## Background
Plastering contractors spray plaster on quickly, then lose hours levelling it by hand with long straightedges. They want a hand-pushed wall skimming machine that one operator parks at a wall and that levels the fresh coat strip by strip. It is sold through plant dealers. The maker is a small steel fabricator with a machine shop.

## Goals
- Level a strip 1.3 m wide in rooms with ceilings from 2.4 to 2.9 m.
- Leave no more than 350 mm at the floor and 50 mm at the ceiling for handwork, without hitting the ceiling.
- Finish one upward pass in 10 s.
- Leave the wall within 4 mm of plumb over its height, on floors up to 2° out of level in any direction.
- Catch and carry 20 kg of surplus mortar.

## Constraints
- Volume: 200 a year.
- The wall pushes back on the working edge with up to 150 N.
- Between rooms it passes raw door openings 800 mm wide and 2.1 m high. Whatever works the strip may be taken off for this with hand tools.
- Mass at most 300 kg.
- It stands on a 5° slope when fully raised and loaded.
- Supply: 48 V on board, with a main drive of 750 W, for an 8 hour shift of 40 passes an hour. It charges from 220 V mains.
- Wet mortar, grit and dust; 5 to 40 °C.
- Emergency stop to ISO 13850. Nothing raised may fall when power is lost.
- Works cost at most €6,000, for a dealer price near €11,000. Tooling for the whole product at most €10,000.
- The maker's sheet folder takes 1,250 mm.

The designer's answer:

## What the wall and the door ask

The working edge must reach nearly 2.9 m, yet the machine must pass a 2.1 m opening. The lift laid out below reaches 3.23 m, so the wall's 150 N acts up to 2.66 m above a tilt joint near the deck and makes 150 × 2.66 = 400 N m there. That moment sizes the levelling. The lifted mass, ahead of the front axle, sizes the chassis.

## Getting 3 m of reach through a 2.1 m door

| Option | Result |
|---|---|
| One fixed mast | About 2.8 m tall; fails the door |
| Two stages, a drive for each | Works, but adds a second servo, reducer and drive |
| Two stages, one rope winch | One drive; chosen for the cost aim |

A ladder mast carries a 1,920 mm sliding frame, and a carriage runs on the frame. Each rope leads from the carriage over the frame's top, under its foot, over the mast's top and down to the drum. When the frame rises, one run lengthens as much as another shortens, so the ropes put no net force on it. The carriage therefore rises alone for 1,751 mm, meets two buffers under the frame's cap and takes the frame along. Most of the mass stays low for most of the pass.

The edge travels from 297 mm to 3,233 mm at the buffers; a switch stops it near 3.2 m. Fully raised, the frame's foot is at 1,255 mm and the lower guide blocks begin at 1,269 mm, so the rails still fill them.

## The winch

Frame, head and mortar are estimated at 77 kg. With 200 N of drag the ropes pull 77 × 9.81 + 200 = 955 N.

- **Motor and reducer:** 2.4 N m × 30 × 0.75 × 0.94 / 0.045 m = 1,130 N. A planetary reducer would waste less, but a worm unit turns the corner for less money. It is rated 64 N m and needs 46.
- **Power:** 955 N × 0.4 m/s / 0.705 = 540 W of the 750 W.
- **Ropes:** two of 3 mm, 5.9 kN each, so 12 times the load between them.
- **Drum:** 90 mm pitch diameter. The travel takes 2,936 / 283 = 10.4 of its 13 turns, in one layer.

The motor's spring-applied brake holds the load without power. A slack-rope switch bars lowering if the carriage hangs up.

## Keeping the mast plumb

Four levelling jacks would have to lift the whole machine at every strip. A free pendulum would swing away under 400 N m. So only the mast tilts, on two powered joints.

- **Pitch, 5° back and 3° forward:** a 5,000 N screw actuator in a stay, on a lever of at least 175 mm, gives 870 N m. At 5° forward, fully raised and loaded, the mast would ask an estimated 420 N m by its weight and at most 258 for the springs below, so it asks less than 680 in all at 3°. The stroke of 27 mm is set off toward the retracted end, 17.2 mm in and 9.8 mm out, because the machine could tip with the mast further forward.
- **Roll, ±3°:** 2,000 N on at least 175 mm gives 350 N m. A 3° lean takes about 120, and mortar all in one half takes 20 × 9.81 × 0.36 = 71. Blade drag of 200 N all at one end adds 130. That leaves 29 N m, too little to trust to estimates: the load has to be measured before release, and a stronger actuator fitted if it asks more.

Play in the pins would show on the wall. Two springs pull the mast toward the wall with 2 × 890 N × 0.145 m = 258 N m. With the mast's own forward weight I estimate 440 N m, but 2° of forward pitch slackens the springs by 5 mm and leaves 411, just above the wall's 400. Whether the pins stay on one flank has to be measured; if not, the springs must be stronger.

The uprights are solid 35 mm square bar. Even if they took the wall's whole 400 N m without the stay's help, that would be about 40 MPa at their 10.5 mm holes, or 120 with a notch factor of 3, against a yield of 345 MPa, so stiffness matters, not strength. A deeper tube would be stiffer and lighter. Bar takes the milled guide seats and tapped holes directly, but the extra bend stays open until the plumb test.

## Keeping the chassis from tipping

The mast stands in a slot between two front forks, which puts the front axle ahead of it. With the mast square to the chassis, the trough passes 41 mm in front of the tyres, and 19 mm with it pitched 3° forward. Rear and side beams are solid bar, as a counterweight. The wheel brakes release only while the frame is down, so the machine can't be rolled with it raised, unless someone winds them off with a hex key. The manual must forbid that while it is raised.

Each front wheel has a 750 N actuator pressing a rubber-lined shoe on the tread. On a 5° slope with the wall pushing, up to 286 kg of machine and 20 kg of mortar ask each wheel to hold (306 × 9.81 × sin 5° + 150) / 2 = 206 N, a friction of 0.27. A trial on a wet, gritty tread must show that the lining gives it, or the actuators must press harder. Guides in the fork take the drag, not the actuator's rod.

## The head: blade, trough and nothing electric

The blade is 1,300 mm long, raked 20°, with a ground edge. Mortar slides back over it into a 1,450 mm trough whose lip runs 12 mm under the blade holder. The trough is longer than the folder, so it is two halves, butt welded. Thin mortar would run out of open ends, so a 12.7 mm aluminium plate closes each. Two screws from below hold it, and without them it lifts out for scraping.

Four screws release the blade frame and four more the trough. The rest is 596 mm wide and 2,074 mm high.

## Materials and processes at 200 a year

| Pieces | Material | Process and what it asks |
|---|---|---|
| Chassis, cradle, mast rungs | Steel S235 | Sawn bar and tube, laser-cut plate, welded; pivot seats reamed afterwards |
| Uprights | Steel S355 | Sawn bar; guide seats milled after welding |
| Sliding frame, blade holder | Aluminium 6063-T6 | Extruded; one section carries all four rail seats, which are then routed |
| Drum, sheaves, pivot pins | Steel C45 | Turned |
| Tilt bushes | Phosphor bronze | Turned, pressed in |
| Head arms, bars, trough ends | Aluminium 6061-T6 | Laser cut or sawn, drilled |
| Trough | Aluminium 5052-H32 | Laser cut, folded |
| Blade | Wear steel 450 HB | Laser cut, ground |
| Cabinet, console | Steel DC01 | Laser cut, folded, welded |

The dies for the two extrusions are the main tooling. Rails, guide blocks, actuators, servo, reducer, castors, battery and the electronics, except a small driver board, are bought.

## Cables across moving joints

Two coiled cords cross the tilt joints, one for the tilt sensor and one for the switches. The motor lead runs free from the console to the mast. A small cable chain serves the ceiling switch on the frame. The motor and sensor plugs differ in size, so they can't be swapped.

The stop button drops the main contactor at once, and the motor's brake sets with it. The controller then sets the wheel brakes, and 1.5 s later the actuators' supply is cut.

## Assembly and service

1. Weld and coat the frames; pin the cradle into the chassis; fit the roll actuator, brakes and wheels.
2. Fit the yoke, pitch actuator, battery and wired panel, then lower the cabinet over them.
3. Fit the stay and the mast with its winch; hook the springs in slack and draw them up by their nuts.
4. Lower in the sliding frame with its carriage, reeve and even out the ropes, and build the head.

The battery slides out through either door. Nine screws change the blade.

## Check against the brief

| Target | Verdict |
|---|---|
| 1.3 m strip | Met: 1,300 mm |
| Ceilings 2.4 to 2.9 m | Met: edge reaches about 3.2 m |
| 350 mm at the floor | Met: 297 mm on a level floor, about 325 mm at one blade end on a 2° floor |
| 50 mm at the ceiling, no contact | To be tested: the whisker touches with the blade 25 mm below, and the stop must fit in that, or the lift must slow down before it |
| Pass in 10 s | Met: 2.6 m at 0.4 m/s is 6.5 s, plus ramps |
| 4 mm of plumb | To be tested: I estimate 3 mm of bend left at 150 N with the sensor correcting, 7 mm without; if the wall comes out beyond 4 mm, the uprights must become deeper tube |
| 2° floors | To be tested: roll ±3°, pitch 5° back and 3° forward are enough travel, but the roll actuator's load at 2°, an estimated 80 + 71 + 130 = 281 of 350 N m, has to be measured |
| 20 kg of mortar | To be tested: 15 litres of room for about 11; a trial with thin mortar must show how much seeps past the end plates, which have 0.4 mm of play on each side |
| Door 800 × 2,100 mm | Met: 596 × 2,074 mm, blade frame and trough off; 26 mm of headroom, and 750 mm wide if both castors swing out |
| 300 kg | To be tested: 266 kg is the design figure, but my estimates for the groups add up to 286 kg; weigh the first machine |
| 5° slope, raised and full | To be tested: I estimate it tips at about 8°, but it would at 5° if the mast were also pitched 5° forward, which leaves no margin. So the pitch actuator's forward end switch stops it at 3°, still enough for a 2° floor, which lifts this to about 8 − 3 × 3/5 = 6.2°; a tilt test must show whether the rear also needs ballast, for which 300 − 286 = 14 kg are left |
| 48 V, 750 W, mains charging | Met: the built-in charger refills the 30 Ah pack at 5 A in about 6 hours |
| Wet mortar, dust, 5 to 40 °C | Missed: the guide blocks have wipers, but the ropes and the cabinet's cut-out toward the mast are open. The ropes need wipers or a cover, not in the model yet, and a rubber apron must close the cut-out, since the battery and the mains charger sit behind it. Still to be worked out is how it seals round the yoke's two lugs, the two springs and the three leads that pass there, as the lugs move up to 15 mm sideways when the mast rolls; the heat it keeps in has to be measured at 40 °C |
| 8 hour shift | To be tested: 320 passes at 1.4 Wh up (540 W for 7.3 s at 80 %) and at most as much down, plus 30 W of electronics, make 1,140 of 1,440 Wh; the tilts and wheel brakes come on top and must fit in the rest |
| Emergency stop, no falling load | To be tested on the first machine |
| €6,000 works cost, €10,000 tooling | Not shown: both have to be costed before release; the single winch, worm reducer and stock sections serve them |

The weak spots are tipping with the mast raised and pitched forward, the mast's bend, the thin margin of the spring preload and the roll actuator's reserve with all drag at one blade end.

Open points:

- Tilt test, raised and full: holds up the release.
- Apron and rope wipers or cover, none of which the model that follows has, and the heat behind the apron at 40 °C: hold up the release.
- Mortar trial of the trough's ends: holds up the release.
- Plumb, spring preload, roll load, wheel brakes, ceiling stop, emergency stop, weight and battery use over a shift, all measured on the first machine, and the costing: hold up the release.

design.py (build123d, millimetres) builds the pieces and their assembly, and ends with product, the parts list, where each made piece names the folder of its shop programs. Part 1 of 5:

FILE: design.py
"""Wall skimming machine: a hand-pushed chassis with a self-levelling telescopic mast and a 1.3 m blade.

x runs along the blade, the wall lies toward -y, and y = 0 is the cabinet's face on the mast's side.
"""

import math
from functools import cache

from build123d import *


# Stock
SKIN, SHEET = 1.9, 3.04
PLATE_5, PLATE_6, PLATE_8, PLATE_10, PLATE_13, PLATE_19 = 4.76, 6.35, 7.94, 9.53, 12.7, 19.05
BAR_11, BAR_13, BAR_19, BAR_22, BAR_25, BAR_32, BAR_38 = 11.112, 12.7, 19.05, 22.225, 25.4, 31.75, 38.1
TUBE, TUBE_WALL, TUBE_R = 44.45, 4, 4
CLEAR = {3: 3.4, 4: 4.5, 5: 5.5, 6: 6.6, 8: 9, 10: 10.5, 12: 12.5}
LEAD_IN, CORNER_R, VENT_D = 0.5, 3, 4
RING_PRESS, PIN_PLAY = 0.02, 0.03

# Chassis and wheels
WIDTH, DEPTH, DECK_Z = 580, 460, 335
ROLL_Z, BELLY_Z, FLOOR_Z = DECK_Z - TUBE / 2, DECK_Z - TUBE, DECK_Z + PLATE_5
WHEEL_D, WHEEL_W, RIM_D, HUB_W, SPOKES, SLEEVE_COLLAR = 220, 46, 184, 58, 5, 27
AXLE_Z, FRONT_AXLE_Y = WHEEL_D / 2, -113
FORK_W, FORK_L, FORK_SKIRT = 74, 182, 90
FORK_GAP, FORK_X = FORK_W - 2 * PLATE_6, (WIDTH - FORK_W) / 2
CASTOR_X, CASTOR_Y, CASTOR_TRAIL, CASTOR_HEAD = 240, DEPTH - TUBE / 2, -25, 25
BRAKE_Y, BRAKE_TRAVEL, BRAKE_H, BRAKE_ROD, BRAKE_BORE = -118, 6, 145, 16, 60
BRAKE_MOTOR_Y, BRAKE_SCREWS = 44, (-30, 71)
SHOE_W, SHOE_L, SHOE_PLAY, LINING, LINING_SQUEEZE = 59, 70, 0.5, 8, 2
SHOE_HOLE, SHOE_SINK, SHOULDER, SHOULDER_HEAD, SHOULDER_TIP = 10, (16, 7), (8, 6), (13, 5.5), 11  # ISO 7379 size 8
SHOE_Z = WHEEL_D + BRAKE_TRAVEL - LINING_SQUEEZE + LINING
GUIDE_Z, GUIDE_L, GUIDE_GAP, GUIDE_SCREWS = 212, 50, FORK_GAP - 2 * PLATE_5, (-14, 14)
KERB_X, KERB_Y, KERB_SCREW_Z = WIDTH / 2 - SKIN - 0.3, SKIN + 0.15, 10
KERB_SCREWS = [DEPTH / 2 + 98 * k for k in range(-2, 3)]
FRONT_SCREWS, FRONT_KERB_L = (221, KERB_X - BAR_13 / 2), 26

# Inner frame, battery and panel
HOOP_W, HOOP_Z = 520, 828
HOOP_X = (HOOP_W - TUBE) / 2
BATTERY, BATTERY_Y, BATTERY_SOCKET = (400, 100, 200), 337.5, (22, 35, 160)  # it slides out through either door
TRAY_W, TRAY_Z, STRAP_SCREW_X, BEARER_L, TRAY_SCREWS, TRAY_SCREW_Z = 490, 413, 220, 100, (-38, 38), 24
PANEL_W, PANEL_V, PANEL_Y, PANEL_Z, PANEL_TAP = 520, (-115, 138), 282, 745, 18
PANEL_SCREWS = [(s * HOOP_X, v) for s in (1, -1) for v in (-95, 65)]
EAR_OUT, EAR_T, SOCKET_IN, STANDOFF_D = 7, 3, 9, 4.2
UNITS = {  # width, height, depth, and place on the panel as the operator faces it
    "Servo drive": (160, 98, 34, 135, -58),
    "Contactor": (45, 45, 58, -2, -58),
    "Converter": (90, 78, 39, -104, -58),
    "Breaker": (36, 80, 70, -200, -45),
    "Controller": (130, 90, 60, 148, 55),
    "Terminals": (60, 45, 40, -130, 55),
    "Safety relay": (22.5, 98, 70, -202, 58),
    "Braking resistor": (100, 30, 20, -130, 120),
}
CHARGER, CHARGER_AT = (120, 76, 50), (-200, 195)
BOARD_W, BOARD_H, BOARD_T, BOARD_AT, STANDOFF = 140, 90, 1.6, (-9, 55), 12
BOARD_HOLES = [(u, v) for u in (-65, 0, 65) for v in (-40, 40)]
BOARD_OUTPUTS = [(u, -36) for u in (-47, -18, 18, 47)]
BOARD_SUPPLY, BOARD_INPUTS = (-47, 36), (32, 36)
LEAD_D, UNDER_PANEL = 5, (TRAY_Z + BATTERY[2] + PANEL_Z + PANEL_V[0]) / 2
GRIP_T, GRIP_U, GRIP_WAYS = 14, -120, [0] + [u for u, _ in BOARD_OUTPUTS]
GRIP_SCREWS = [(GRIP_U + u, PANEL_V[0] + 8) for u in (-58, 58)]
CONTROL_VOLTS, ACTUATOR_WATTS = 24, {"roll": 25, "right brake": 20, "left brake": 20, "pitch": 48}

# Cabinet and console
CABINET_H, CABINET_R, CUTOUT_W, CUTOUT_H = 558, 45, 410, 273
ROOF_Z = DECK_Z + CABINET_H
DOOR_W, DOOR_H, DOOR_Y, DOOR_Z, DOOR_GAP = 381, 437, 219, 601, 2.5
KEEPER_WALL, KEEPER_L, KEEPER_Y = 3, 120, 20
DOOR_D = SKIN + BAR_19 - KEEPER_WALL
HINGE_IN, HINGE_Y, HINGE_PIN, HINGE_L = SKIN + BAR_19 / 2, DOOR_W / 2 - 10, 5, 25
LATCH_Y, LATCH_SCREWS, LATCH_CUT, CAM_PLAY = -149, (-37, 37), (22, 56), 0.6
CAM_X, DOOR_LIFT = (-SKIN - BAR_19 - CAM_PLAY - 3, -SKIN - BAR_19 - CAM_PLAY), 1
CONSOLE_W, CONSOLE_D, CONSOLE_H, KNEE_H, SLOPE = 420, 168, 214, 29, 30
CONSOLE_Y = DEPTH - CONSOLE_D
SLOPE_RUN = (CONSOLE_H - KNEE_H) * math.tan(math.radians(SLOPE))
STRIP_X, STRIP_L, BACK_SCREWS = CONSOLE_W / 2 - SKIN - BAR_13 / 2, 190, (-69, 69)
SCREEN, SCREEN_CUT, SCREEN_D, SCREEN_V, VESA = (208, 148), (192, 138), 32, 124, 75
BUTTONS = [(150, 74), (150, 126), (150, 178), (-43, 28), (43, 28)]
STOP_AT, GAUGE_AT, GAUGE_CUT, BUTTON_D = (-150, 126), (142, 28), (50, 22), 22
LAMP_X, LAMP_Y = 72, 322
PLUG_X, PLUG_Z, PLUG_D, PLUG_L, DRAIN_AT = -173, (1056, 1004), (22, 28), 62, (-117, 10)
BARRELS = {"Button": 30, "Stop button": 38, "Lamp": 25, "Plug": 16, "Gauge": 18}  # depths behind the panel
HANDLE_X, HANDLE_V, HANDLE_H, HANDLE_R, HANDLE_TAP = 190, (22, 194), 46, 20, 15
WIRE_HOLE_Y, WIRE_HOLE_D = 378, 50
BOOT_W, BOOT_L, BOOT_Y, BOOT_H, BOOT_FOLDS, BOOT_RIM = 124, 160, 195, 160, 8, 3
BOOT_SCREWS = [(u, v) for u in (-68, 68) for v in (-84, 84)]
STAY_HOLE, STAY_HOLE_Y = (116, 134), 190

# Cradle and tilt joints
CRADLE_Z, CRADLE_POST_X, TABLE_Z = 355, 115, 526
CRADLE_TOP = CRADLE_Z + TUBE
PIVOT_D, PIVOT_L, PIVOT_HEAD, PIVOT_HEAD_T, PIVOT_SCREW = 20, 66, 50, 5, 19
BUSH_D, BUSH_L, BUSH_RIM, BUSH_RIM_T, BUSH_PRESS, END_PLAY, RUN_PLAY = 25, 19, 34, 3, 0.05, 0.3, 0.06
BUSH_BORE = PIVOT_D + 0.04  # the press closes it to the pivot's size
ROLL_SHIM = (20.1, 28, 2)  # DIN 988 rings, stacked to leave the end play between the two weldments as they are measured
CHEEK_Y = TUBE + END_PLAY + BUSH_RIM_T
REAR_CHEEK_Y = DEPTH - CHEEK_Y - ROLL_SHIM[2]
PORTAL_Y = CHEEK_Y + TUBE / 2
PANEL_GAP = PANEL_Y - PLATE_6 - PORTAL_Y - TUBE / 2
PITCH_Y, PITCH_Z = 40, 572
TABLE_W, TABLE_Y, TABLE_TOP = 300, (6, 96), TABLE_Z + PLATE_19
TABLE_SCREWS = [(s * 105, PORTAL_Y + v) for s in (-1, 1) for v in (-11, 11)]
PILLOW_W, PILLOW_H, PILLOW_SCREW, PILLOW_TAP = 68, 2 * (PITCH_Z - TABLE_TOP), 24, 12
EAR_H, EAR_GAP, EYE_D, PIN_D = 25, 26.5, 25, 12
EAR_SPAN = EAR_GAP + 2 * PLATE_6
PIN_GROOVE, PIN_TIP, PIN_HEAD, CLIP_GROOVE = 0.6, 4.5, (18, 3), (9, 1.2)
ROLL_ARM, ROLL_ARM_END, ROLL_STROKE = 186, 206, 20
PITCH_STROKE, PITCH_BIAS = 27, -3.7  # 5 degrees back, but only 3 forward, so that the raised machine doesn't tip
EYE_Z, ROLL_TOP_Z = CRADLE_TOP + EAR_H, HOOP_Z - EAR_H
ROLL_CASE, PITCH_CASE = (42, 290, 25), (60, 400, 30)  # diameter, length and rod of each actuator
ROD_START, ROD_END, ROD_STUD = 150, 430, 38
STAY_D, STAY_WALL, STAY_START, STAY_END, STAY_NOSE = 44.45, 2.5, 455, 930, 14
STAY_COLLAR, STAY_SPIGOT, STAY_CONE, STAY_BORE = (44, 10), (39.1, 15), (32, 25), 25.6
STAY_FOOT_Y, STAY_TOP_Y, STAY_TOP_Z = 250, 100, 1590
STAY_L = math.hypot(STAY_FOOT_Y - STAY_TOP_Y, STAY_TOP_Z - EYE_Z)
STAY_LEAN = math.degrees(math.atan2(STAY_FOOT_Y - STAY_TOP_Y, STAY_TOP_Z - EYE_Z))
SPRING_X, SPRING_Z, SPRING_D, SPRING_WIRE, SPRING_COILS, SPRING_FREE, SPRING_L = 60, 427, 40, 6, 17, 163, 198
SPRING_TENSION = 200  # newtons that hold its coils closed
SPRING_POST, POST_EYE, TAKE_UP_EYE, TAKE_UP_THREAD = 26, (14, 7), 18, 60
HOOK_IN = (POST_EYE[0] - SPRING_WIRE) / 2

# Lower mast
MAST_W, MAST_Y, MAST_Z, UPRIGHT = 228, -76, (70, 1870), 34.925
UPRIGHT_X, RUNG_L = (MAST_W - UPRIGHT) / 2, MAST_W - 2 * UPRIGHT
MAST_MID, MAST_BACK = MAST_Y + UPRIGHT / 2, MAST_Y + UPRIGHT
PILLOW_X = MAST_W / 2 + BUSH_RIM_T + END_PLAY
RUNG, RUNG_Y = BAR_32, MAST_BACK - BAR_32 / 2
SLIDER_RUNGS, PLAIN_RUNGS, TOP_RUNG_Z = ((88, 1), (402, -1), (872, -1)), (977, 1235, 1488, 1552), MAST_Z[1] - RUNG / 2
SLIDER_OFF, SLIDER_SCREWS, SLIDER_PLATE_W, SLIDER_PLATE_SCREWS, SLIDER_SLOT = 52, (-22, 22), 50, (-12, 12), (10, 7)
YOKE_SCREWS, TIE_Z, TIE_SCREWS, STUD_RELIEF = (-12, 12), 402, (-28, 25), 11
DRIVE_PLATE_Z, SENSOR_Z, SENSOR_PLATE_H, SENSOR_X, SENSOR, SENSOR_GLAND = (996, 1166), 1520, 100, 63, (46, 40, 24), 12
COIL_ENDS, COIL_R, COIL_TURNS = ((-180, 78, 1160), (-136, -15, 1415)), 8, 28
CORD_X, CORD_Z, CORD_R, CORD_TURNS = -138, (420, 1080), 11.5, 64
PAD_Z, PAD, PAD_SHIFT, PAD_SCREWS, PAD_SINK, PAD_SINK_D = (1300, 1818), (44, 100), 3, (-28, 28), 6, 8
PAD_SEAT, PAD_SEAT_L = 1, 104  # milled in one plane after welding
PAD_T = BAR_13 + PAD_SEAT
SWITCH_Z, SWITCH_SCREWS = (92, 1270), (-5.5, 5.5)
STOP_Z, BACK_PLATE_W, CLIP_Z, CLIP_EYE = 1970, 204, (250, 700, 1009), (4.3, 12)
CAP_BACK, BOX, BOX_Z, BOX_SCREWS = -28, (18, 24, 90), 1160, (-38, 38)
BRACKET_W, BRACKET_Z, BRACKET_SCREW_Z, KNOB_Z = 34, (1585, 1823), 1810, 1756
SLACK_Z, SLACK_BODY, SLACK_SCREWS, SLACK_ROLLER, SLACK_LEVER = 1600, (30, 27, 70), (-10, 10), (12, 46), 80
HOOK_Y = [MAST_BACK + PLATE_10 + SPRING_POST + HOOK_IN + k * SPRING_L for k in range(2)]
SPRING_LUG_Y = HOOK_Y[1] + HOOK_IN + TAKE_UP_EYE

# Winch: two 7 x 19 wire ropes of 5.9 kN each, side by side
ROPE_D, ROPE_X, ROPE_GAP, WORM_RATIO = 3, -44, 10, 30
DRUM_PITCH, DRUM_RIM, DRUM_FLANGE, DRUM_RELIEF, DRUM_LEAD, DRUM_TURNS = 90, 105, 4, 8, 7, 13
DRUM_HUB, DRUM_HOLLOW, DRUM_NECK, GROOVE_TIP, GROOVE_DEEP, GROOVE_ANGLE = 53, 70, 86, 1.8, 1.2, 60
DRUM_ROOT, DRUM_L = DRUM_PITCH - ROPE_D, DRUM_LEAD * DRUM_TURNS + 2 * (DRUM_FLANGE + DRUM_RELIEF)
TAIL_Z, TAIL_HOLE, FERRULE = DRUM_L - DRUM_FLANGE - DRUM_RELIEF / 2, 3.5, (8, 12)
SHAFT_D, SHAFT_L, SHAFT_COLLAR, SHAFT_TAP, END_WASHER = 25, 50, 32, 24, (10.5, 35, 4)
KEY_W, KEY_H, KEY_SINK, KEY_L, KEYWAY_TO = 8, 7, 4, 40, 15.8  # DIN 6885
REDUCER_X, REDUCER_Z, REDUCER_FOOT, REDUCER_BOSS, WORM_CENTRES, MOTOR_FACE, MOTOR_L = 52, 1097, 60, 46, 50, 80, 178
REDUCER_SOLE, DRUM_OFF, MOTOR_SOCKET = 8.6, REDUCER_BOSS + 1.5, (58, 140)
REDUCER_SCREWS = [(u, v) for u in (-35, 35) for v in (-40, 40)]
MOTOR_FLANGE, MOTOR_PILOT, MOTOR_PCD, MOTOR_SHAFT = 80, 70, 90, 19  # 80 frame servo face
REDUCER_Y = MAST_BACK + PLATE_8 + REDUCER_FOOT
GUARD_R, GUARD_W, GUARD_FOOT = (DRUM_PITCH + ROPE_D) / 2 + 0.8, DRUM_L - 2 * DRUM_FLANGE - 3, 32
GUARD_X, GUARD_SCREWS = REDUCER_X - DRUM_OFF - DRUM_L / 2, [(u, -GUARD_R - 21) for u in (-18, 36)]
SHEAVE_PITCH, SHEAVE_D, SHEAVE_W, SHEAVE_SEAT = 60, 68, 19, (28 - RING_PRESS, 16)
SHEAVE_LIP, SHEAVE_SPACER, ROPE_GROOVE, ROPE_FLARE, SHEAVE_GAP = 24.5, (12.2, 16), 3.2, 45, BAR_22
SHEAVE_SPAN = SHEAVE_GAP + 2 * PLATE_5
KEEPER_PIN, KEEPER_R, KEEPER_ANGLES = (6, 32), 38, (45, 30, 45)
MAST_SHEAVE_Y, MAST_SHEAVE_H, FOOT_SHEAVE_Z, TOP_SHEAVE_H = -52, 37, 168, 13
MAST_SHEAVE_Z = MAST_Z[1] + PLATE_10 + MAST_SHEAVE_H
FOOT_SHEAVE_Y, TOP_SHEAVE_Y, TERMINAL_Y = (MAST_SHEAVE_Y - k * SHEAVE_PITCH for k in (1, 2, 2.5))

# Sliding frame; depths run back from the web's face, heights up from its foot
FRAME_W, FRAME_L, FRAME_Y, FRAME_Z = 220, 1920, -151, 1165
FRAME_TOP = FRAME_Z + FRAME_L
WEB, LIP_W, LIP_H, SIDE_WALL, SEAT_Y, SEAT_W, SEAT_T = 6, 12, 15, 10, 34.3, 32, 8
RIB_X, RIB_W, RIB_Y = 63, 14, 12.35
SPINE_Y = FRAME_Y + RIB_Y + BAR_19
WINDOW_W, LOW_WINDOW_W, WINDOW_L, WINDOW_R, WINDOW_PITCH, LOW_WINDOW_Z = 86, 110, 255, 9, 300, 65
WINDOWS = [505 + WINDOW_PITCH * k for k in range(5)]
CROSS_BARS = [z - WINDOW_PITCH / 2 for z in WINDOWS]
LOW_WINDOW_TOP = WINDOWS[0] - WINDOW_PITCH + WINDOW_L / 2
NOTCH_W, NOTCH_D, DATUM_H = 24, 12, 1.5
END_BLOCKS, END_BLOCK_H, END_BLOCK_SCREWS, SPACER_L = (85, 1845), 76.2, (-29, 29), 140
CENTRE_SCREWS = [END_BLOCKS[0], *CROSS_BARS, END_BLOCKS[1]]
FOOT_BASE_H, FOOT_SCREWS, RAIL_FLARE = 64, (-17, 17), (3, 50)
CHAIN_X, CHAIN_W, CHAIN_H, CHAIN_WALL, CHAIN_PITCH, CHAIN_R, CHAIN_LINKS = 40, 12, 10, 1.5, 15, 15, (91, 15)
CHAIN_TAB, CHAIN_SCREWS, CHAIN_END_SCREWS, CHAIN_LEAD_D = (3, 60), (-15, 15), (-7, 8), 3
CHAIN_END_T = MAST_BACK - RUNG - SPINE_Y - CHAIN_H - 2 * CHAIN_R - 0.1
RAIL_HOLES = [30 + 60 * k for k in range(FRAME_L // 60)]
SIDE_RAIL_Y, REAR_RAIL_X = -4.5, 88
GUIDES = {  # HG profile guides: rail width, height, screw, counterbore, its depth; block height, width, length, holes, their depth
    20: dict(w=20, h=17.5, m=5, sink=9.5, deep=8.5, top=30, wide=44, long=77.5, holes=(32, 36), tapped=6),
    15: dict(w=15, h=15, m=4, sink=7.5, deep=5.3, top=28, wide=34, long=61.4, holes=(26, 26), tapped=5),
}
CENTRE_FLOOR, FLAG_Y, FLAG_Z, FLAG_REACH, FLAG_SCREWS = 5, 20, 22, 39, (-10, 10)
CAP_SCREWS = [(s * u, v) for u, v in ((103, 3), (105, 28)) for s in (-1, 1)]
FOOT_PLATE_SCREWS = CAP_SCREWS[:2]
BUMPER_Z, BUMPER_D, BUMPER_H, BUMPER_R, BUMPER_BORE, BUMPER_SINK = 30, 46, 38, 3, 20, 11
BUFFER, LIFT_BUFFER, LIFT_BUFFER_X, CAP_FRONT, FOOT_PLATE_W = (25, 20), (30, 40), 100, -69, 272
CEILING_Y, CEILING_BODY, CEILING_SCREWS, WHISKER, WHISKER_LEAN = 44, (28, 44, 16), (-10, 10), (2, 75), 35
EXTEND = (STOP_Z + BUFFER[1] - FRAME_TOP, 90)
STOP_LUG_Y, STOP_LUG_Z = -108, FRAME_Z + FLAG_Z + BAR_32 / 2 + EXTEND[1] + BUFFER[1]

# Carriage and head
BEAM_L, BEAM_D, BEAM_H, BEAM_Y, CARRIAGE_H = FRAME_W + 2 * GUIDES[20]["top"], 44.45, 76.2, -179, 80
CARRIAGE_Z = FRAME_TOP - LIFT_BUFFER[1] - BEAM_H / 2
FREE_LIFT = CARRIAGE_Z - BEAM_H / 2 - (FRAME_Z + BUMPER_Z + BUMPER_D / 2)
TERMINAL_GAP, TERMINAL_THREAD, TERMINAL_L = 16, (-18, 28), 88
TERMINAL_D, TERMINAL_SCREW_V, TERMINAL_SCREW_L = 6.3, -4, 16
SHIM = 0.9  # ground to the gap that is measured with both blocks on their rails
BEAM_END_SCREWS, HEAD_SCREWS = (-22, 22), (-115, -70, 70, 115)
HEAD_Y, HEAD_PLATE = BEAM_Y - BEAM_D - PLATE_13, (326, 69.85)
ARM_X, ARM_Z, ARM_ROOT_SCREWS, ARM_TIP_SCREWS = 150, (2975, 3080), (2988, 3028), (3012, 3058)
TROUGH_L, TROUGH_Y, TROUGH_Z, TROUGH_W, TROUGH_BACK, TROUGH_FRONT, TROUGH_LIP = 1450, -264, 3001, 109, 139, 101, 24
TROUGH_T, TROUGH_SCREWS, TROUGH_PLAY = 2.28, (-30, -85), 0.4
TROUGH_END_X = (TROUGH_L - PLATE_13) / 2
BLADE_L, FACE_Y, RAIL_Z, POST_H = 1300, -425, 2973, 100
POST_Y, POST_Z = FACE_Y + BAR_25 / 2, RAIL_Z + BAR_13
POST_XS = (-(BLADE_L - BAR_25) / 2, -ARM_X, ARM_X, (BLADE_L - BAR_25) / 2)
HOLDER_Z, HOLDER_H, HOLDER_W = POST_Z + POST_H + BAR_19, 35, 40
BLADE_W, BLADE_OUT, BLADE_RAKE, BLADE_BEVEL, BLADE_LAND, BLADE_SCREW_V = 52, 9, 20, 30, 0.5, 20
BLADE_SCREWS = [150 * k for k in range(-4, 5)]
STIFFENER_SCREWS, STIFFENER_Y = [200 * k for k in range(-3, 4)], 4
HOLDER_SCREWS = (-530, -375, -225, -75, 75, 225, 375, 530)
HEAD_TIE_Y, HEAD_TIE_Z, EDGING = -387, 3034, 1.5

X, Y, Z = Vector(1, 0, 0), Vector(0, 1, 0), Vector(0, 0, 1)
CUT, SIDES = Mode.SUBTRACT, (-1, 1)


# Features


def span(size, middle=0):
    return middle - size / 2, middle + size / 2


def grid(u, v):
    return [(a * u / 2, b * v / 2) for a in SIDES for b in SIDES]


def ring(d, count, start=0):
    return [(d / 2 * math.cos(a), d / 2 * math.sin(a)) for a in (math.radians(start + 360 * k / count) for k in range(count))]


def oblong(us, vs, r=0):
    return [(us[0], vs[0], r), (us[1], vs[0], r), (us[1], vs[1], r), (us[0], vs[1], r)]


def hexagon(flats):
    return ring(flats / math.cos(math.pi / 6), 6)


def both_sides(half):
    return half + [(-u, *rest) for u, *rest in reversed(half)]


def at(x, y, z, way=Z, across=None):
    """A place whose z looks along way, and whose x along across."""
    return Plane((x, y, z), x_dir=across, z_dir=way).location


def outline(corners):
    """A sketch through corners (u, v) or (u, v, radius)."""
    points, turns = [Vector(c[0], c[1]) for c in corners], []
    for k, (corner, p) in enumerate(zip(corners, points)):
        r = corner[2] if len(corner) > 2 else 0
        a, b = (points[k - 1] - p).normalized(), (points[(k + 1) % len(points)] - p).normalized()
        half = math.radians(a.get_angle(b)) / 2
        turns.append((p + a * (r / math.tan(half)), p + (a + b).normalized() * (r / math.sin(half) - r), p + b * (r / math.tan(half))) if r else (p,))
    with BuildSketch() as sketch:
        with BuildLine():
            for before, turn in zip(turns[-1:] + turns, turns):
                if (turn[0] - before[-1]).length > 1e-6:
                    Line(before[-1], turn[0])
                if len(turn) == 3:
                    ThreePointArc(*turn)
        make_face()
    return sketch.sketch


def prism(corners, axis, ends, mode=Mode.ADD):
    """Extrudes an outline along "X" (it is drawn in y, z), "Y" (in x, z) or "Z" (in x, y)."""
    plane, way = {"X": (Plane.YZ.offset(ends[0]), X), "Y": (Plane.XZ.offset(-ends[0]), Y), "Z": (Plane.XY.offset(ends[0]), Z)}[axis]
    extrude(plane * outline(corners), ends[1] - ends[0], dir=way, mode=mode)


def turned(corners, mode=Mode.ADD):
    """Revolves an outline of (r, z) about z."""
    revolve(Plane.XZ * outline(corners), Axis.Z, mode=mode)


def block(xs, ys, zs, mode=Mode.ADD):
    with Locations((min(xs), min(ys), min(zs))):
        Box(*(abs(b - a) for a, b in (xs, ys, zs)), align=(Align.MIN,) * 3, mode=mode)


def rods(d, starts, way, length, mode=Mode.ADD):
    with Locations(*(at(*start, way) for start in starts)):
        Cylinder(d / 2, length, align=(Align.CENTER, Align.CENTER, Align.MIN), mode=mode)


def holes(d, mouths, way, depth):
    rods(d, mouths, way, depth, CUT)


def sunk_holes(m, mouths, way, depth):
    """Clearance holes, countersunk for ISO 10642."""
    holes(CLEAR[m], mouths, way, depth)
    with Locations(*(at(*mouth, way) for mouth in mouths)):
        Cone(1.12 * m, m / 2, 0.62 * m, align=(Align.CENTER, Align.CENTER, Align.MIN), mode=CUT)


def folded(path, t, bends):
    """The section of a sheet of thickness t that lies to the left of path; bends is the inner radius of all bends, or of each."""
    points = [Vector(*p) for p in path]
    ways = [(b - a).normalized() for a, b in zip(points, points[1:])]
    inner = [0, *bends, 0] if isinstance(bends, tuple) else [bends] * len(path)
    near, far = [], []
    for p, a, b, r in zip(points, ways[:1] + ways, ways + ways[-1:], inner):
        q, turn = p + Z.cross(a + b) * (t / (1 + a.dot(b))), a.cross(b).Z
        radii = (0, 0) if abs(turn) < 1e-9 else (r + t, r) if turn > 0 else (r, r + t)
        near.append((p.X, p.Y, radii[0]))
        far.append((q.X, q.Y, radii[1]))
    return near + far[::-1]


def square_tube(size, axis, ends):
    prism(oblong(span(size), span(size), TUBE_R), axis, ends)
    prism(oblong(span(size - 2 * TUBE_WALL), span(size - 2 * TUBE_WALL)), axis, ends, CUT)


def mitred_beam(length, solid=False):
    if solid:
        block(span(length), span(TUBE), span(TUBE))
    else:
        square_tube(TUBE, "X", span(length))
    for s in SIDES:
        prism([(s * (length / 2 + 1), -TUBE / 2 - 1), (s * (length / 2 + 1), TUBE / 2 + 1), (s * (length / 2 - TUBE - 1), TUBE / 2 + 1)], "Z", span(2 * TUBE), CUT)


# Standard parts

FLATS, PANEL_FLATS = {5: 8, 6: 10, 8: 13, 10: 16, 12: 18, 16: 24}, {22: 25, 28: 32}
HEX_HEADS, CLINCH = {10: 6.4, 12: 7.5}, {4: (5.4, 7.9, 2), 6: (8.7, 11, 4)}
CAP_HEADS = {3: (5.5, 2.5), 4: (7, 3), 5: (8.5, 4), 6: (10, 5), 8: (13, 6), 10: (16, 8)}
BUTTON_HEADS = {3: (5.7, 2), 4: (7.6, 2.5), 5: (9.5, 3), 6: (10.5, 4), 8: (14, 5)}
FLANGE_HEADS = {6: (13.6, 1.1)}
NUTS = {6: (5.2, 7), 8: (6.8, 9.2), 10: (8.4, 11.4), 12: (10.8, 14.4), 16: (8, 8)}
BEARINGS = {6204: (20, 28.6, 47, 14), 6001: (12, 17.1, 28, 8)}


def shank(m, length):
    tip = min(0.12 * m, 0.6)
    return [(0, -length), (m / 2 - tip, -length), (m / 2, tip - length)]


@cache
def make_cap_screw(m, length):
    head, key = CAP_HEADS[m]
    with BuildPart() as p:
        turned([*shank(m, length), (m / 2, 0), (head / 2, 0), (head / 2, 0.9 * m), (0.45 * head, m), (0, m)])
        prism(hexagon(key), "Z", (0.45 * m, m), CUT)
    return p.part


@cache
def make_button_screw(m, length):
    head, key = BUTTON_HEADS[m]
    with BuildPart() as p:
        turned([*shank(m, length), (m / 2, 0), (head / 2, 0), (head / 2, 0.08 * m), (0.45 * head, 0.22 * m), (0.22 * head, 0.55 * m), (0, 0.55 * m)])
        prism(hexagon(key), "Z", (0.2 * m, m), CUT)
    return p.part


@cache
def make_flanged_screw(m, length):
    with BuildPart() as p:
        add(make_button_screw(m, length))
        rods(FLANGE_HEADS[m][0], [(0, 0, 0)], Z, FLANGE_HEADS[m][1])
    return p.part


@cache
def make_sunk_screw(m, length):
    with BuildPart() as p:
        turned([*shank(m, length), (m / 2, -0.62 * m), (1.12 * m, 0), (0, 0)])
        prism(hexagon(BUTTON_HEADS[m][1]), "Z", (-0.44 * m, 0), CUT)
    return p.part


@cache
def make_set_screw(m, length):
    with BuildPart() as p:
        turned([*shank(m, length), (m / 2, 0), (0, 0)])
        prism(hexagon(m / 2), "Z", (-0.6 * m, 0), CUT)
    return p.part


@cache
def make_hex_bolt(m, length):
    with BuildPart() as p:
        turned([*shank(m, length), (m / 2, 0), (0, 0)])
        prism(hexagon(FLATS[m]), "Z", (0, HEX_HEADS[m]))
    return p.part


@cache
def make_shoulder_screw():
    (d, length), (head, high) = SHOULDER, SHOULDER_HEAD
    with BuildPart() as p:
        turned([*shank(6, SHOULDER_TIP), (3, 0), (d / 2, 0), (d / 2, length), (head / 2, length), (head / 2, length + high), (0, length + high)])
        prism(hexagon(4), "Z", (length + 2, length + high), CUT)
    return p.part


@cache
def make_nut(m, locking=True):
    body, collar = NUTS[m]
    with BuildPart() as p:
        prism(hexagon(FLATS[m]), "Z", (0, body))
        if locking:
            turned([(0, body), (0.47 * FLATS[m], body), (0.4 * FLATS[m], collar), (0, collar)])
        holes(m, [(0, 0, 0)], Z, collar)
    return p.part


@cache
def make_clinch_nut(m):
    shank_d, body, high = CLINCH[m]
    with BuildPart() as p:
        turned([(m / 2, -0.9), (shank_d / 2, -0.9), (shank_d / 2, 0), (body / 2, 0), (body / 2, high), (m / 2, high)])
    return p.part


@cache
def make_sleeve(bore, d, length):
    with BuildPart() as p:
        turned(oblong((bore / 2, d / 2), (0, length)))
    return p.part


def make_inner_ring(number):
    bore, split, _, width = BEARINGS[number]
    return make_sleeve(bore, split, width)


def make_outer_ring(number):
    _, split, d, width = BEARINGS[number]
    return make_sleeve(split + 0.1, d, width)


@cache
def make_pin_clip():
    with BuildPart() as p:
        turned(oblong((4.5, 9.25), (0, 1.1)))
        block((0, 10), span(7.6), (0, 1.1), CUT)
    return p.part


# Chassis


@cache
def make_tube(length):
    with BuildPart() as p:
        square_tube(TUBE, "Z", (0, length))
    return p.part


def roll_pin_seat(tapped):
    holes(PIVOT_D, [(0, -TUBE / 2, 0)], Y, TUBE)
    holes(4, [(s * PIVOT_SCREW, -TUBE / 2, 0) for s in SIDES], Y, tapped)


@cache
def make_front_beam():
    with BuildPart() as p:
        mitred_beam(WIDTH)
        roll_pin_seat(TUBE_WALL)
    return p.part


@cache
def make_rear_beam():
    with BuildPart() as p:
        mitred_beam(WIDTH, solid=True)
        roll_pin_seat(PILLOW_TAP)
        holes(16, [(s * CASTOR_X, 0, -TUBE / 2) for s in SIDES], Z, TUBE)
    return p.part


@cache
def make_side_beam():
    """With a full trough the machine stands a slope of 10 degrees with its frame down and 8 with it up, so it is only rolled with it down."""
    with BuildPart() as p:
        mitred_beam(DEPTH, solid=True)  # rear and side beams are bar, as a counterweight
    return p.part


@cache
def make_fork_plate():
    top, root, nose = DECK_Z - AXLE_Z, -FRONT_AXLE_Y, -FRONT_AXLE_Y - FORK_L
    with BuildPart() as p:
        prism([(root, top), (nose, top), (nose, top - FORK_SKIRT - 15, 60), (-24, -30, 26), (36, -30, 26), (84, top - TUBE, 30), (root, top - TUBE)], "X", span(PLATE_6))
        holes(CLEAR[12], [(-PLATE_6 / 2, 0, 0)], X, PLATE_6)
        holes(CLEAR[4], [(-PLATE_6 / 2, BRAKE_Y + v - FRONT_AXLE_Y, GUIDE_Z - AXLE_Z) for v in GUIDE_SCREWS], X, PLATE_6)
    return p.part


@cache
def make_fork_top():
    with BuildPart() as p:
        block(span(FORK_GAP), (-FORK_L - BRAKE_Y, -BRAKE_Y), (-PLATE_6, 0))
        holes(BRAKE_ROD + 2, [(0, 0, 0)], -Z, PLATE_6)
        holes(6, [(0, v, 0) for v in BRAKE_SCREWS], -Z, PLATE_6)
    return p.part


@cache
def make_fork_front():
    with BuildPart() as p:
        block(span(FORK_GAP), (0, PLATE_6), (PLATE_6 - FORK_SKIRT, 0))
    return p.part


@cache
def make_floor():
    with BuildPart() as p:
        prism(oblong(span(2 * (KERB_X - BAR_13) - 12), span(DEPTH - 42), 5), "Z", (0, PLATE_5))
        for s in SIDES:
            prism(oblong(span(TUBE + 20), span(BAR_19 + 14, s * (DEPTH / 2 - CHEEK_Y - BAR_19 / 2)), 5), "Z", (0, PLATE_5), CUT)
        holes(4, [(CHARGER_AT[0], CHARGER_AT[1] - DEPTH / 2 + s * (CHARGER[0] / 2 + EAR_OUT), 0) for s in SIDES], Z, PLATE_5)
    return p.part


@cache
def make_side_kerb():
    with BuildPart() as p:
        block(span(BAR_13), (KERB_Y - DEPTH / 2, DEPTH / 2 - 6), (0, BAR_19))
        holes(4, [(-BAR_13 / 2, y - DEPTH / 2, KERB_SCREW_Z) for y in KERB_SCREWS], X, BAR_13)
        holes(4, [(0, KERB_Y - DEPTH / 2, KERB_SCREW_Z)], Y, 13)
    return p.part


@cache
def make_front_kerb():
    with BuildPart() as p:
        block(span(FRONT_KERB_L), span(BAR_13), (0, BAR_19))
        holes(4, [(0, -BAR_13 / 2, KERB_SCREW_Z)], Y, BAR_13)
    return p.part


def make_hoop_post():
    return make_tube(HOOP_Z - FLOOR_Z)


def make_hoop_beam():
    return make_tube(HOOP_W)


@cache
def make_battery_tray():
    leg, lip, bend = TRAY_Z - FLOOR_Z, 20, 2 * SHEET
    half = BATTERY[1] / 2 + bend
    with BuildPart() as p:
        prism(folded([(TRAY_W / 2, -leg), (TRAY_W / 2, 0), (-TRAY_W / 2, 0), (-TRAY_W / 2, -leg)], SHEET, SHEET), "Y", span(BATTERY[1] - 8))
        prism(folded([(-half, lip), (-half, -SHEET), (half, -SHEET), (half, lip)], SHEET, SHEET), "X", span(BATTERY[0] - 110))
        holes(CLEAR[6], [(-TRAY_W, v, TRAY_SCREW_Z - leg) for v in TRAY_SCREWS], X, 2 * TRAY_W)
        holes(CLINCH[6][0], [(s * STRAP_SCREW_X, 0, 0) for s in SIDES], -Z, SHEET)
    return p.part


@cache
def make_tray_bearer():
    with BuildPart() as p:
        block(span(BAR_11), span(BEARER_L), (0, BAR_32))
        holes(6, [(-BAR_11 / 2, v, TRAY_SCREW_Z) for v in TRAY_SCREWS], X, BAR_11)
    return p.part


@cache
def make_battery_strap():
    half, high = BATTERY[0] / 2 + 1, BATTERY[2]
    with BuildPart() as p:
        prism(folded([(-STRAP_SCREW_X - 12, 0), (-half, 0), (-half, high), (half, high), (half, 0), (STRAP_SCREW_X + 12, 0)], SKIN, SKIN), "Y", span(40))
        holes(CLEAR[6], [(s * STRAP_SCREW_X, 0, 0) for s in SIDES], Z, SKIN)
    return p.part


# Wheels and brakes


@cache
def make_wheel_centre():
    _, _, seat, width = BEARINGS[6204]
    hub, rim = HUB_W / 2, WHEEL_W / 2 - 1
    with BuildPart() as p:
        turned([(RIM_D / 2, -rim), (RIM_D / 2, rim), (RIM_D / 2 - 7, rim), (RIM_D / 2 - 13, 0), (RIM_D / 2 - 7, -rim)])
        with PolarLocations(54, SPOKES):
            Box(62, 18, 24)
        turned([(0, -hub), (30, -hub, 2), (34, 0), (30, hub, 2), (0, hub)])
        holes(38, [(0, 0, -hub)], Z, HUB_W)
        for s in SIDES:
            holes(seat - RING_PRESS, [(0, 0, s * hub)], Z * -s, width)
    return p.part


@cache
def make_tyre():
    with BuildPart() as p:
        turned([(RIM_D / 2, -WHEEL_W / 2), (WHEEL_D / 2, -WHEEL_W / 2, 15), (WHEEL_D / 2, WHEEL_W / 2, 15), (RIM_D / 2, WHEEL_W / 2)])
    return p.part


@cache
def make_axle_sleeve():
    bore, seat, collar = CLEAR[12] / 2, BEARINGS[6204][0] / 2, SLEEVE_COLLAR / 2
    with BuildPart() as p:
        turned([(bore, 0), (seat - LEAD_IN, 0), (seat, LEAD_IN), (seat, HUB_W / 2), (collar, HUB_W / 2), (collar, FORK_GAP / 2), (bore, FORK_GAP / 2)])
    return p.part


@cache
def make_castor_stem():
    with BuildPart() as p:
        turned([(0, -CASTOR_HEAD), (33, -CASTOR_HEAD), (33, -14, 3), (8, -14), (8, 34), (7, 35), (0, 35)])
        prism(hexagon(41), "Z", (-14, 0))
        rods(20, [(0, 0, -CASTOR_HEAD)], -Z, PLATE_6)
    return p.part


@cache
def make_castor_fork():
    top, axle = -CASTOR_HEAD - 0.1, AXLE_Z - BELLY_Z
    with BuildPart() as p:
        prism([(38, top), (-42, top), (CASTOR_TRAIL - 22, axle - 22, 18), (CASTOR_TRAIL + 18, axle - 22, 18), (38, top - 45, 60)], "X", span(FORK_W))
        prism(folded([(FORK_W / 2, axle - 30), (FORK_W / 2, top), (-FORK_W / 2, top), (-FORK_W / 2, axle - 30)], PLATE_6, 4), "Y", span(140), Mode.INTERSECT)
        holes(CLEAR[12], [(-FORK_W / 2, CASTOR_TRAIL, axle)], X, FORK_W)
        holes(20.1, [(0, 0, top)], -Z, PLATE_6)
    return p.part


@cache
def make_brake_actuator():
    with BuildPart() as p:
        prism(oblong(span(42), (BRAKE_SCREWS[0] - 8, BRAKE_SCREWS[1] + 8), 10), "Z", (0, 6))
        prism(oblong(span(38), span(38), 12), "Z", (0, BRAKE_H))
        prism(oblong(span(38), span(40, BRAKE_MOTOR_Y), 6), "Z", (0, BRAKE_H))
        block(span(28), (0, BRAKE_MOTOR_Y), (0, BRAKE_H))
        rods(24, [(0, 0, BRAKE_H)], Z, 26)
        rods(14, [(0, BRAKE_MOTOR_Y - 10, BRAKE_H)], Z, 19)
        prism([(u, v + BRAKE_MOTOR_Y - 10) for u, v in hexagon(6)], "Z", (BRAKE_H + 11, BRAKE_H + 19), CUT)  # a hex key winds it without power
        holes(8, [(-12, 0, BRAKE_H + 16)], X, 24)
        holes(BRAKE_ROD + 0.1, [(0, 0, 0)], Z, BRAKE_BORE)
        holes(CLEAR[6], [(0, v, 0) for v in BRAKE_SCREWS], Z, 6)
    return p.part


@cache
def make_brake_rod():
    with BuildPart() as p:
        rods(BRAKE_ROD, [(0, 0, 0)], Z, DECK_Z + BRAKE_BORE - SHOE_Z - PLATE_13)
        holes(6, [(0, 0, 0)], Z, 18)
    return p.part


@cache
def make_brake_shoe():
    """Its notches bear on the guides' edges and it floats on its shoulder screw, so the tyre's drag passes the rod by."""
    with BuildPart() as p:
        prism(oblong(span(SHOE_W), span(SHOE_L), 3), "Z", (0, PLATE_13))
        for s in SIDES:
            block((s * (GUIDE_GAP / 2 - SHOE_PLAY), s * SHOE_W), span(GUIDE_L + 2 * SHOE_PLAY), (0, PLATE_13), CUT)
        holes(SHOE_HOLE, [(0, 0, 0)], Z, PLATE_13)
        holes(SHOE_SINK[0], [(0, 0, 0)], Z, SHOE_SINK[1])
    return p.part


@cache
def make_brake_lining():
    with BuildPart() as p:
        prism(oblong(span(WHEEL_W), span(SHOE_L), 3), "Z", (-LINING, 0))
    return p.part


@cache
def make_shoe_guide():
    with BuildPart() as p:
        prism(oblong(span(GUIDE_L), (-12, 53), 3), "X", span(PLATE_5))
        holes(4, [(-PLATE_5 / 2, v, 0) for v in GUIDE_SCREWS], X, PLATE_5)
    return p.part


# Electrics


def eared_case(w, h, d):
    prism(oblong(span(w), span(h), 3), "Z", (0, d))
    prism(oblong(span(w + 4 * EAR_OUT), span(min(h - 8, 30)), 3), "Z", (0, EAR_T))
    holes(CLEAR[4], [(s * (w / 2 + EAR_OUT), 0, 0) for s in SIDES], Z, EAR_T)


@cache
def make_unit(w, h, d, fins=0):
    with BuildPart() as p:
        eared_case(w, h, d - 6)
        for s in SIDES:
            block(span(w - 6), span(12, s * (h / 2 - SOCKET_IN)), (d - 6, d))
        if fins:
            with Locations((0, 0, d - 9)), GridLocations((w - 10) / fins, 1, fins, 1):
                Box(4, h - 40, 6, mode=CUT)
    return p.part


@cache
def make_tilt_sensor():
    with BuildPart() as p:
        eared_case(*SENSOR)
        rods(12, [(0, -SENSOR[1] / 2, SENSOR[2] / 2)], -Y, SENSOR_GLAND)
    return p.part


@cache
def make_battery():
    w, d, h = BATTERY
    with BuildPart() as p:
        prism(oblong(span(w), (0, h), 5), "Y", span(d))
        block((w / 2, w / 2 + BATTERY_SOCKET[0]), span(24, BATTERY_SOCKET[1]), span(40, BATTERY_SOCKET[2]))
    return p.part


@cache
def make_panel():
    with BuildPart() as p:
        prism(oblong(span(PANEL_W), PANEL_V, 5), "Z", (-PLATE_6, 0))
        holes(CLEAR[6], [(u, v, 0) for u, v in PANEL_SCREWS], -Z, PLATE_6)
        holes(4, [(u + s * (w / 2 + EAR_OUT), v, 0) for w, _, _, u, v in UNITS.values() for s in SIDES], -Z, PLATE_6)
        holes(4, [(u, v, 0) for u, v in GRIP_SCREWS], -Z, PLATE_6)
        holes(STANDOFF_D, [(BOARD_AT[0] + u, BOARD_AT[1] + v, 0) for u, v in BOARD_HOLES], -Z, PLATE_6)
    return p.part


@cache
def make_cord_grip():
    v = UNDER_PANEL - PANEL_Z
    with BuildPart() as p:
        prism(oblong(span(130, GRIP_U), (v - 7, v + 23), 3), "Z", (0, GRIP_T))
        holes(LEAD_D, [(GRIP_U + u, v, 0) for u in GRIP_WAYS], Z, GRIP_T)
        holes(CLEAR[4], [(*place, 0) for place in GRIP_SCREWS], Z, GRIP_T)
    return p.part


@cache
def make_panel_spacer():
    with BuildPart() as p:
        rods(BAR_19, [(0, 0, 0)], Z, PANEL_GAP)
        holes(6, [(0, 0, PANEL_GAP)], -Z, PANEL_TAP)
    return p.part


@cache
def make_driver_board():
    with BuildPart() as p:
        block(span(BOARD_W), span(BOARD_H), (0, BOARD_T))
        holes(3.2, [(u, v, 0) for u, v in BOARD_HOLES], Z, BOARD_T)
    return p.part


# Cabinet and console

FACE = Location((0, 0, KNEE_H), (SLOPE, 0, 0)) * at(0, 0, 0, Y, -X)
CONSOLE_PATH = [(0, 0), (0, KNEE_H), (-SLOPE_RUN, CONSOLE_H), (-CONSOLE_D, CONSOLE_H)]


@cache
def make_cabinet_wrap():
    with BuildPart() as p:
        prism(folded([(WIDTH / 2, 0), (WIDTH / 2, CABINET_H), (-WIDTH / 2, CABINET_H), (-WIDTH / 2, 0)], SKIN, CABINET_R - SKIN), "Y", (SKIN, DEPTH - SHEET))
        prism(oblong(span(DOOR_W + 2 * DOOR_GAP, DOOR_Y), span(DOOR_H + 2 * DOOR_GAP, DOOR_Z - DECK_Z), 2), "X", span(WIDTH), CUT)
        prism(oblong(span(STAY_HOLE[0]), span(STAY_HOLE[1], STAY_HOLE_Y), 20), "Z", (CABINET_H - SKIN, CABINET_H), CUT)
        holes(CLEAR[4], [(-WIDTH / 2, y, KERB_SCREW_Z) for y in KERB_SCREWS], X, WIDTH)
        holes(CLINCH[4][0], [(u, BOOT_Y + v, CABINET_H) for u, v in BOOT_SCREWS], -Z, SKIN)
        holes(WIRE_HOLE_D, [(0, WIRE_HOLE_Y, CABINET_H)], -Z, SKIN)
    return p.part


def cabinet_end(thickness):
    prism(both_sides([(WIDTH / 2, 0), (WIDTH / 2, CABINET_H, CABINET_R)]), "Y", (0, thickness))


@cache
def make_cabinet_front():
    with BuildPart() as p:
        cabinet_end(SKIN)
        prism(oblong(span(CUTOUT_W), (-20, CUTOUT_H), 12), "Y", (0, SKIN), CUT)
        holes(CLEAR[4], [(s * x, 0, KERB_SCREW_Z) for s in SIDES for x in FRONT_SCREWS], Y, SKIN)
    return p.part


@cache
def make_cabinet_rear():
    with BuildPart() as p:
        cabinet_end(SHEET)
    return p.part


@cache
def make_door():
    def pan(size):
        return folded([(-DOOR_D, -size / 2), (0, -size / 2), (0, size / 2), (-DOOR_D, size / 2)], SKIN, SKIN)

    with BuildPart() as p:
        prism(pan(DOOR_W), "Z", span(DOOR_H - 4 * SKIN - 1))
        prism(pan(DOOR_H), "Y", span(DOOR_W - 4 * SKIN - 1))
        block((-SKIN, 0), span(LATCH_CUT[0], LATCH_Y), span(LATCH_CUT[1]), CUT)
        holes(CLEAR[4], [(0, LATCH_Y, v) for v in LATCH_SCREWS], -X, SKIN)
        holes(HINGE_PIN + 0.3, [(-HINGE_IN, HINGE_Y, -DOOR_H / 2)], Z, DOOR_H)
    return p.part


@cache
def make_hinge_block():
    with BuildPart() as p:
        block(span(BAR_19), span(HINGE_L), (0, BAR_13))
        holes(HINGE_PIN, [(0, 0, 0)], Z, BAR_13)
    return p.part


@cache
def make_door_keeper():
    with BuildPart() as p:
        prism([(0, 0), (BAR_19, 0), (BAR_19, KEEPER_WALL), (KEEPER_WALL, KEEPER_WALL), (KEEPER_WALL, BAR_19), (0, BAR_19)], "Z", span(KEEPER_L))
    return p.part


@cache
def make_latch():
    with BuildPart() as p:
        prism(oblong(span(28), span(90), 10), "X", (0, 5.5))
        block((CAM_X[1] + 0.1, 0), span(LATCH_CUT[0] - 0.6), span(LATCH_CUT[1] - 0.6))
        holes(12.1, [(6, 0, 0)], -X, 30)
        holes(4, [(0, 0, v) for v in LATCH_SCREWS], X, 5.5)
    return p.part


@cache
def make_latch_handle():
    with BuildPart() as p:
        prism(oblong(span(16), span(58), 6), "X", (5.6, 8))
        rods(12, [(6, 0, 0)], -X, 6 - CAM_X[1])
        block(CAM_X, span(8), span(8))
        holes(4, [(CAM_X[0], 0, 0)], X, 10)
    return p.part


@cache
def make_latch_cam():
    with BuildPart() as p:
        prism(oblong((-42, 9), span(18), 5), "X", (CAM_X[0] - 1, CAM_X[1]))
        block(CAM_X, span(8), span(8), CUT)
        holes(CLEAR[4], [(CAM_X[0], 0, 0)], -X, 1)
    return p.part

@cache
def make_console_hood():
    inward = -Plane(FACE).z_dir
    with BuildPart() as p:
        prism(folded(CONSOLE_PATH, SKIN, SKIN), "X", span(CONSOLE_W - 2 * SKIN))
        for place, size in (((0, SCREEN_V), SCREEN_CUT), (GAUGE_AT, GAUGE_CUT)):
            with Locations(FACE * Pos(*place)):
                Box(*size, 3 * SKIN, mode=CUT)
        holes(BUTTON_D + 0.3, [(FACE * Pos(*place)).position for place in (*BUTTONS, STOP_AT)], inward, SKIN)  # IEC 60947-5-1 panel holes
        holes(CLEAR[6], [(FACE * Pos(s * HANDLE_X, v)).position for s in SIDES for v in HANDLE_V], inward, SKIN)
        holes(BUTTON_D + 0.3, [(s * LAMP_X, LAMP_Y - DEPTH, CONSOLE_H) for s in SIDES], -Z, SKIN)
    return p.part


@cache
def make_console_cheek():
    foot, knee, brow, back = CONSOLE_PATH
    with BuildPart() as p:
        prism([foot, (*knee, 2 * SKIN), (*brow, 2 * SKIN), back, (-CONSOLE_D, 0)], "X", span(SKIN))
    return p.part


@cache
def make_console_strip():
    with BuildPart() as p:
        block(span(BAR_13), (0, BAR_13), span(STRIP_L))
        holes(4, [(0, 0, v) for v in BACK_SCREWS], Y, BAR_13)
    return p.part


@cache
def make_console_back():
    with BuildPart() as p:
        prism(oblong(span(CONSOLE_W), span(CONSOLE_H - 1), 2), "Y", (-SKIN, 0))
        holes(CLEAR[4], [(s * STRIP_X, 0, v) for s in SIDES for v in BACK_SCREWS], -Y, SKIN)
        for d, z in zip(PLUG_D, PLUG_Z):
            holes(d + 0.3, [(PLUG_X, 0, z - ROOF_Z - CONSOLE_H / 2)], -Y, SKIN)
        holes(8, [(DRAIN_AT[0], 0, DRAIN_AT[1] - CONSOLE_H / 2)], -Y, SKIN)
    return p.part


@cache
def make_handle():
    with BuildPart() as p:
        with BuildLine(Plane.YZ) as path:
            FilletPolyline((HANDLE_V[0], 0), (HANDLE_V[0], HANDLE_H), (HANDLE_V[1], HANDLE_H), (HANDLE_V[1], 0), radius=HANDLE_R)
        with BuildSketch(), Locations((0, HANDLE_V[0])):
            Circle(BAR_13 / 2)
        sweep(path=path.line)
        holes(6, [(0, v, 0) for v in HANDLE_V], Z, HANDLE_TAP)
    return p.part


@cache
def make_handle_doubler():
    with BuildPart() as p:
        prism(oblong(span(28), (HANDLE_V[0] - 10, HANDLE_V[1] + 10), 3), "Z", (-PLATE_5, 0))
        holes(CLEAR[6], [(0, v, 0) for v in HANDLE_V], -Z, PLATE_5)
    return p.part


@cache
def make_screen():
    with BuildPart() as p:
        prism(oblong(span(SCREEN[0]), span(SCREEN[1]), 5), "Z", (0, 6))
        chamfer(p.edges().group_by(Axis.Z)[-1], 1.5)
        block(span(158), span(94, 4), (4.5, 6), CUT)
        block(span(SCREEN_CUT[0] - 1), span(SCREEN_CUT[1] - 1), (-SCREEN_D, 0))
        holes(4, [(s * VESA / 2, 0, -SCREEN_D) for s in SIDES], Z, 9)
    return p.part


@cache
def make_screen_glass():
    with BuildPart() as p:
        block(span(158), span(94, 4), (4.5, 5.5))
    return p.part


@cache
def make_screen_clamp():
    half = SCREEN_CUT[0] / 2 + 6
    with BuildPart() as p:
        prism(folded([(-half, -SKIN), (-half, -SCREEN_D - SKIN), (half, -SCREEN_D - SKIN), (half, -SKIN)], SKIN, SKIN), "Y", span(50))
        holes(CLEAR[4], [(s * VESA / 2, 0, -SCREEN_D) for s in SIDES], -Z, SKIN)
    return p.part


def panel_barrel(length, d=BUTTON_D):
    return [(0, -length), (d / 2, -length), (d / 2, 0)]


@cache
def make_button():
    with BuildPart() as p:
        turned([*panel_barrel(BARRELS["Button"]), (12.5, 0), (12.5, 1.5), (10.5, 3), (9, 3), (9, 2), (8.5, 2), (8.5, 4.5, 1), (0, 4.5)])
    return p.part


@cache
def make_stop_button():
    with BuildPart() as p:
        turned([*panel_barrel(BARRELS["Stop button"]), (13, 0), (13, 4), (8, 4), (8, 10), (16, 10), (16, 18, 5), (0, 18)])
    return p.part


@cache
def make_lamp():
    with BuildPart() as p:
        turned([*panel_barrel(BARRELS["Lamp"]), (15, 0), (15, 3), (11, 8, 3), (0, 8)])
    return p.part


@cache
def make_plug(d):
    neck, collar = d / 2 + 1, d / 2 + 4
    with BuildPart() as p:
        turned([*panel_barrel(BARRELS["Plug"], d), (collar, 0), (collar, 4), (neck, 4), (neck, 9), (collar, 9), (collar, 27, 2), (neck, 27), (neck, 46),
                (9, 48), (7, PLUG_L), (0, PLUG_L)])
    return p.part


@cache
def make_plug_cap():
    with BuildPart() as p:
        turned([(0, 0), (4, 0), (4, 8), (10, 10), (10, 34), (8, 34), (8, 12), (0, 12)])
    return p.part


@cache
def make_panel_nut(d):
    with BuildPart() as p:
        prism(hexagon(PANEL_FLATS[d]), "Z", (0, 5))
        holes(d, [(0, 0, 0)], Z, 5)
    return p.part


@cache
def make_gauge():
    half, back = GAUGE_CUT[0] / 2, -BARRELS["Gauge"]
    with BuildPart() as p:
        prism(oblong(span(58), span(28), 2), "Z", (0, 3))
        block(span(44), span(16), (2.5, 3), CUT)
        block(span(GAUGE_CUT[0] - 6), span(GAUGE_CUT[1] - 0.4), (back, 0))
        for s in SIDES:
            prism([(s * (half - 1.2), 0), (s * (half - 0.2), 0), (s * (half - 0.2), -SKIN), (s * (half + 0.4), -SKIN),
                   (s * (half - 0.6), back), (s * (half - 3), back), (s * (half - 3), back + 2), (s * (half - 1.6), back + 2)], "Y", span(8))
    return p.part


@cache
def make_grommet():
    r, wall = WIRE_HOLE_D / 2, SKIN
    with BuildPart() as p:
        turned([(r - 3, 2), (r + 3, 2), (r + 3, 0), (r, 0), (r, -wall), (r + 0.8, -wall), (r - 0.5, -wall - 3), (r - 3, -wall - 3)])
    return p.part


@cache
def make_bellows():
    neck = STAY_D + 4
    neck_y = STAY_FOOT_Y - (ROOF_Z + BOOT_H - EYE_Z) * math.tan(math.radians(STAY_LEAN)) - BOOT_Y

    def pleat(k, wall):
        f, inset = k / (2 * BOOT_FOLDS), 2 * wall + 14 * (k % 2)
        w, l = (size + (neck + 22 - size) * f**1.5 - inset for size in (BOOT_W, BOOT_L))
        return Plane.XY.offset(BOOT_RIM + (BOOT_H - BOOT_RIM) * f) * outline(oblong(span(w), span(l, neck_y * f), 0.3 * w))

    with BuildPart() as p:
        loft([pleat(k, 0) for k in range(2 * BOOT_FOLDS + 1)], ruled=True)
        loft([pleat(k, 2) for k in range(2 * BOOT_FOLDS + 1)], ruled=True, mode=CUT)
        prism(oblong(span(BOOT_W + 28), span(BOOT_L + 24), 8), "Z", (0, BOOT_RIM))
        extrude(pleat(0, 2), BOOT_RIM, dir=-Z, mode=CUT)
        extrude(pleat(2 * BOOT_FOLDS, 0), 2, dir=Z)
        with Locations(Location((0, neck_y, BOOT_H), (STAY_LEAN, 0, 0)) * Pos(0, 0, 5)):
            Cylinder(neck / 2, 22)
            Cylinder(STAY_D / 2 - 0.5, 24, mode=CUT)  # the cuff is stretched over the stay
        holes(CLEAR[4], [(u, v, 0) for u, v in BOOT_SCREWS], Z, BOOT_RIM)
    return p.part


@cache
def make_hinge_pin():
    r, ridge = HINGE_PIN / 2, HINGE_PIN / 2 + 0.04
    with BuildPart() as p:
        turned([(0, 0), (r - LEAD_IN, 0), (ridge, LEAD_IN), (ridge, 10), (r, 11), (r, 20 - LEAD_IN), (r - LEAD_IN, 20), (0, 20)])
    return p.part


# Cradle and tilt joints


def make_cradle_cross():
    return make_tube(CRADLE_POST_X + TUBE / 2 + ROLL_ARM_END)


@cache
def make_cradle_spine():
    with BuildPart() as p:
        block(span(TUBE), span(TUBE), (0, REAR_CHEEK_Y - CHEEK_Y - TUBE))  # bar, since the stay stands on its middle
    return p.part


@cache
def make_spring_lug():
    """It straddles the spine; heights count from the spine's top."""
    side, eye = TUBE / 2, SPRING_Z - CRADLE_TOP
    with BuildPart() as p:
        prism(both_sides([(side, 0), (side, -36), (side + 18, -36, 4), (SPRING_X + 15, eye - 10, 8), (SPRING_X + 15, eye + 15, 8), (SPRING_X - 15, eye + 15, 8),
                          (side + 8, 16, 8)]), "Y", (0, PLATE_13))
        holes(CLEAR[8], [(s * SPRING_X, 0, eye) for s in SIDES], Y, PLATE_13)
    return p.part


@cache
def make_cradle_cheek():
    with BuildPart() as p:
        block(span(TUBE), span(BAR_19), (-TUBE / 2, CRADLE_Z - ROLL_Z))
        holes(BUSH_D, [(0, -BAR_19 / 2, 0)], Y, BAR_19)
        chamfer(p.edges().filter_by(GeomType.CIRCLE), LEAD_IN)
    return p.part


@cache
def make_cradle_post():
    with BuildPart() as p:
        block(span(TUBE), span(TUBE), (CRADLE_TOP - TABLE_Z, 0))
        holes(8, [(x - CRADLE_POST_X, y - PORTAL_Y, 0) for x, y in TABLE_SCREWS if x > 0], -Z, 22)
    return p.part


@cache
def make_ear():
    with BuildPart() as p:
        prism(both_sides([(18, -EAR_H), (13, 14, 11)]), "Z", span(PLATE_6))
        holes(PIN_D, [(0, 0, -PLATE_6 / 2)], Z, PLATE_6)
    return p.part
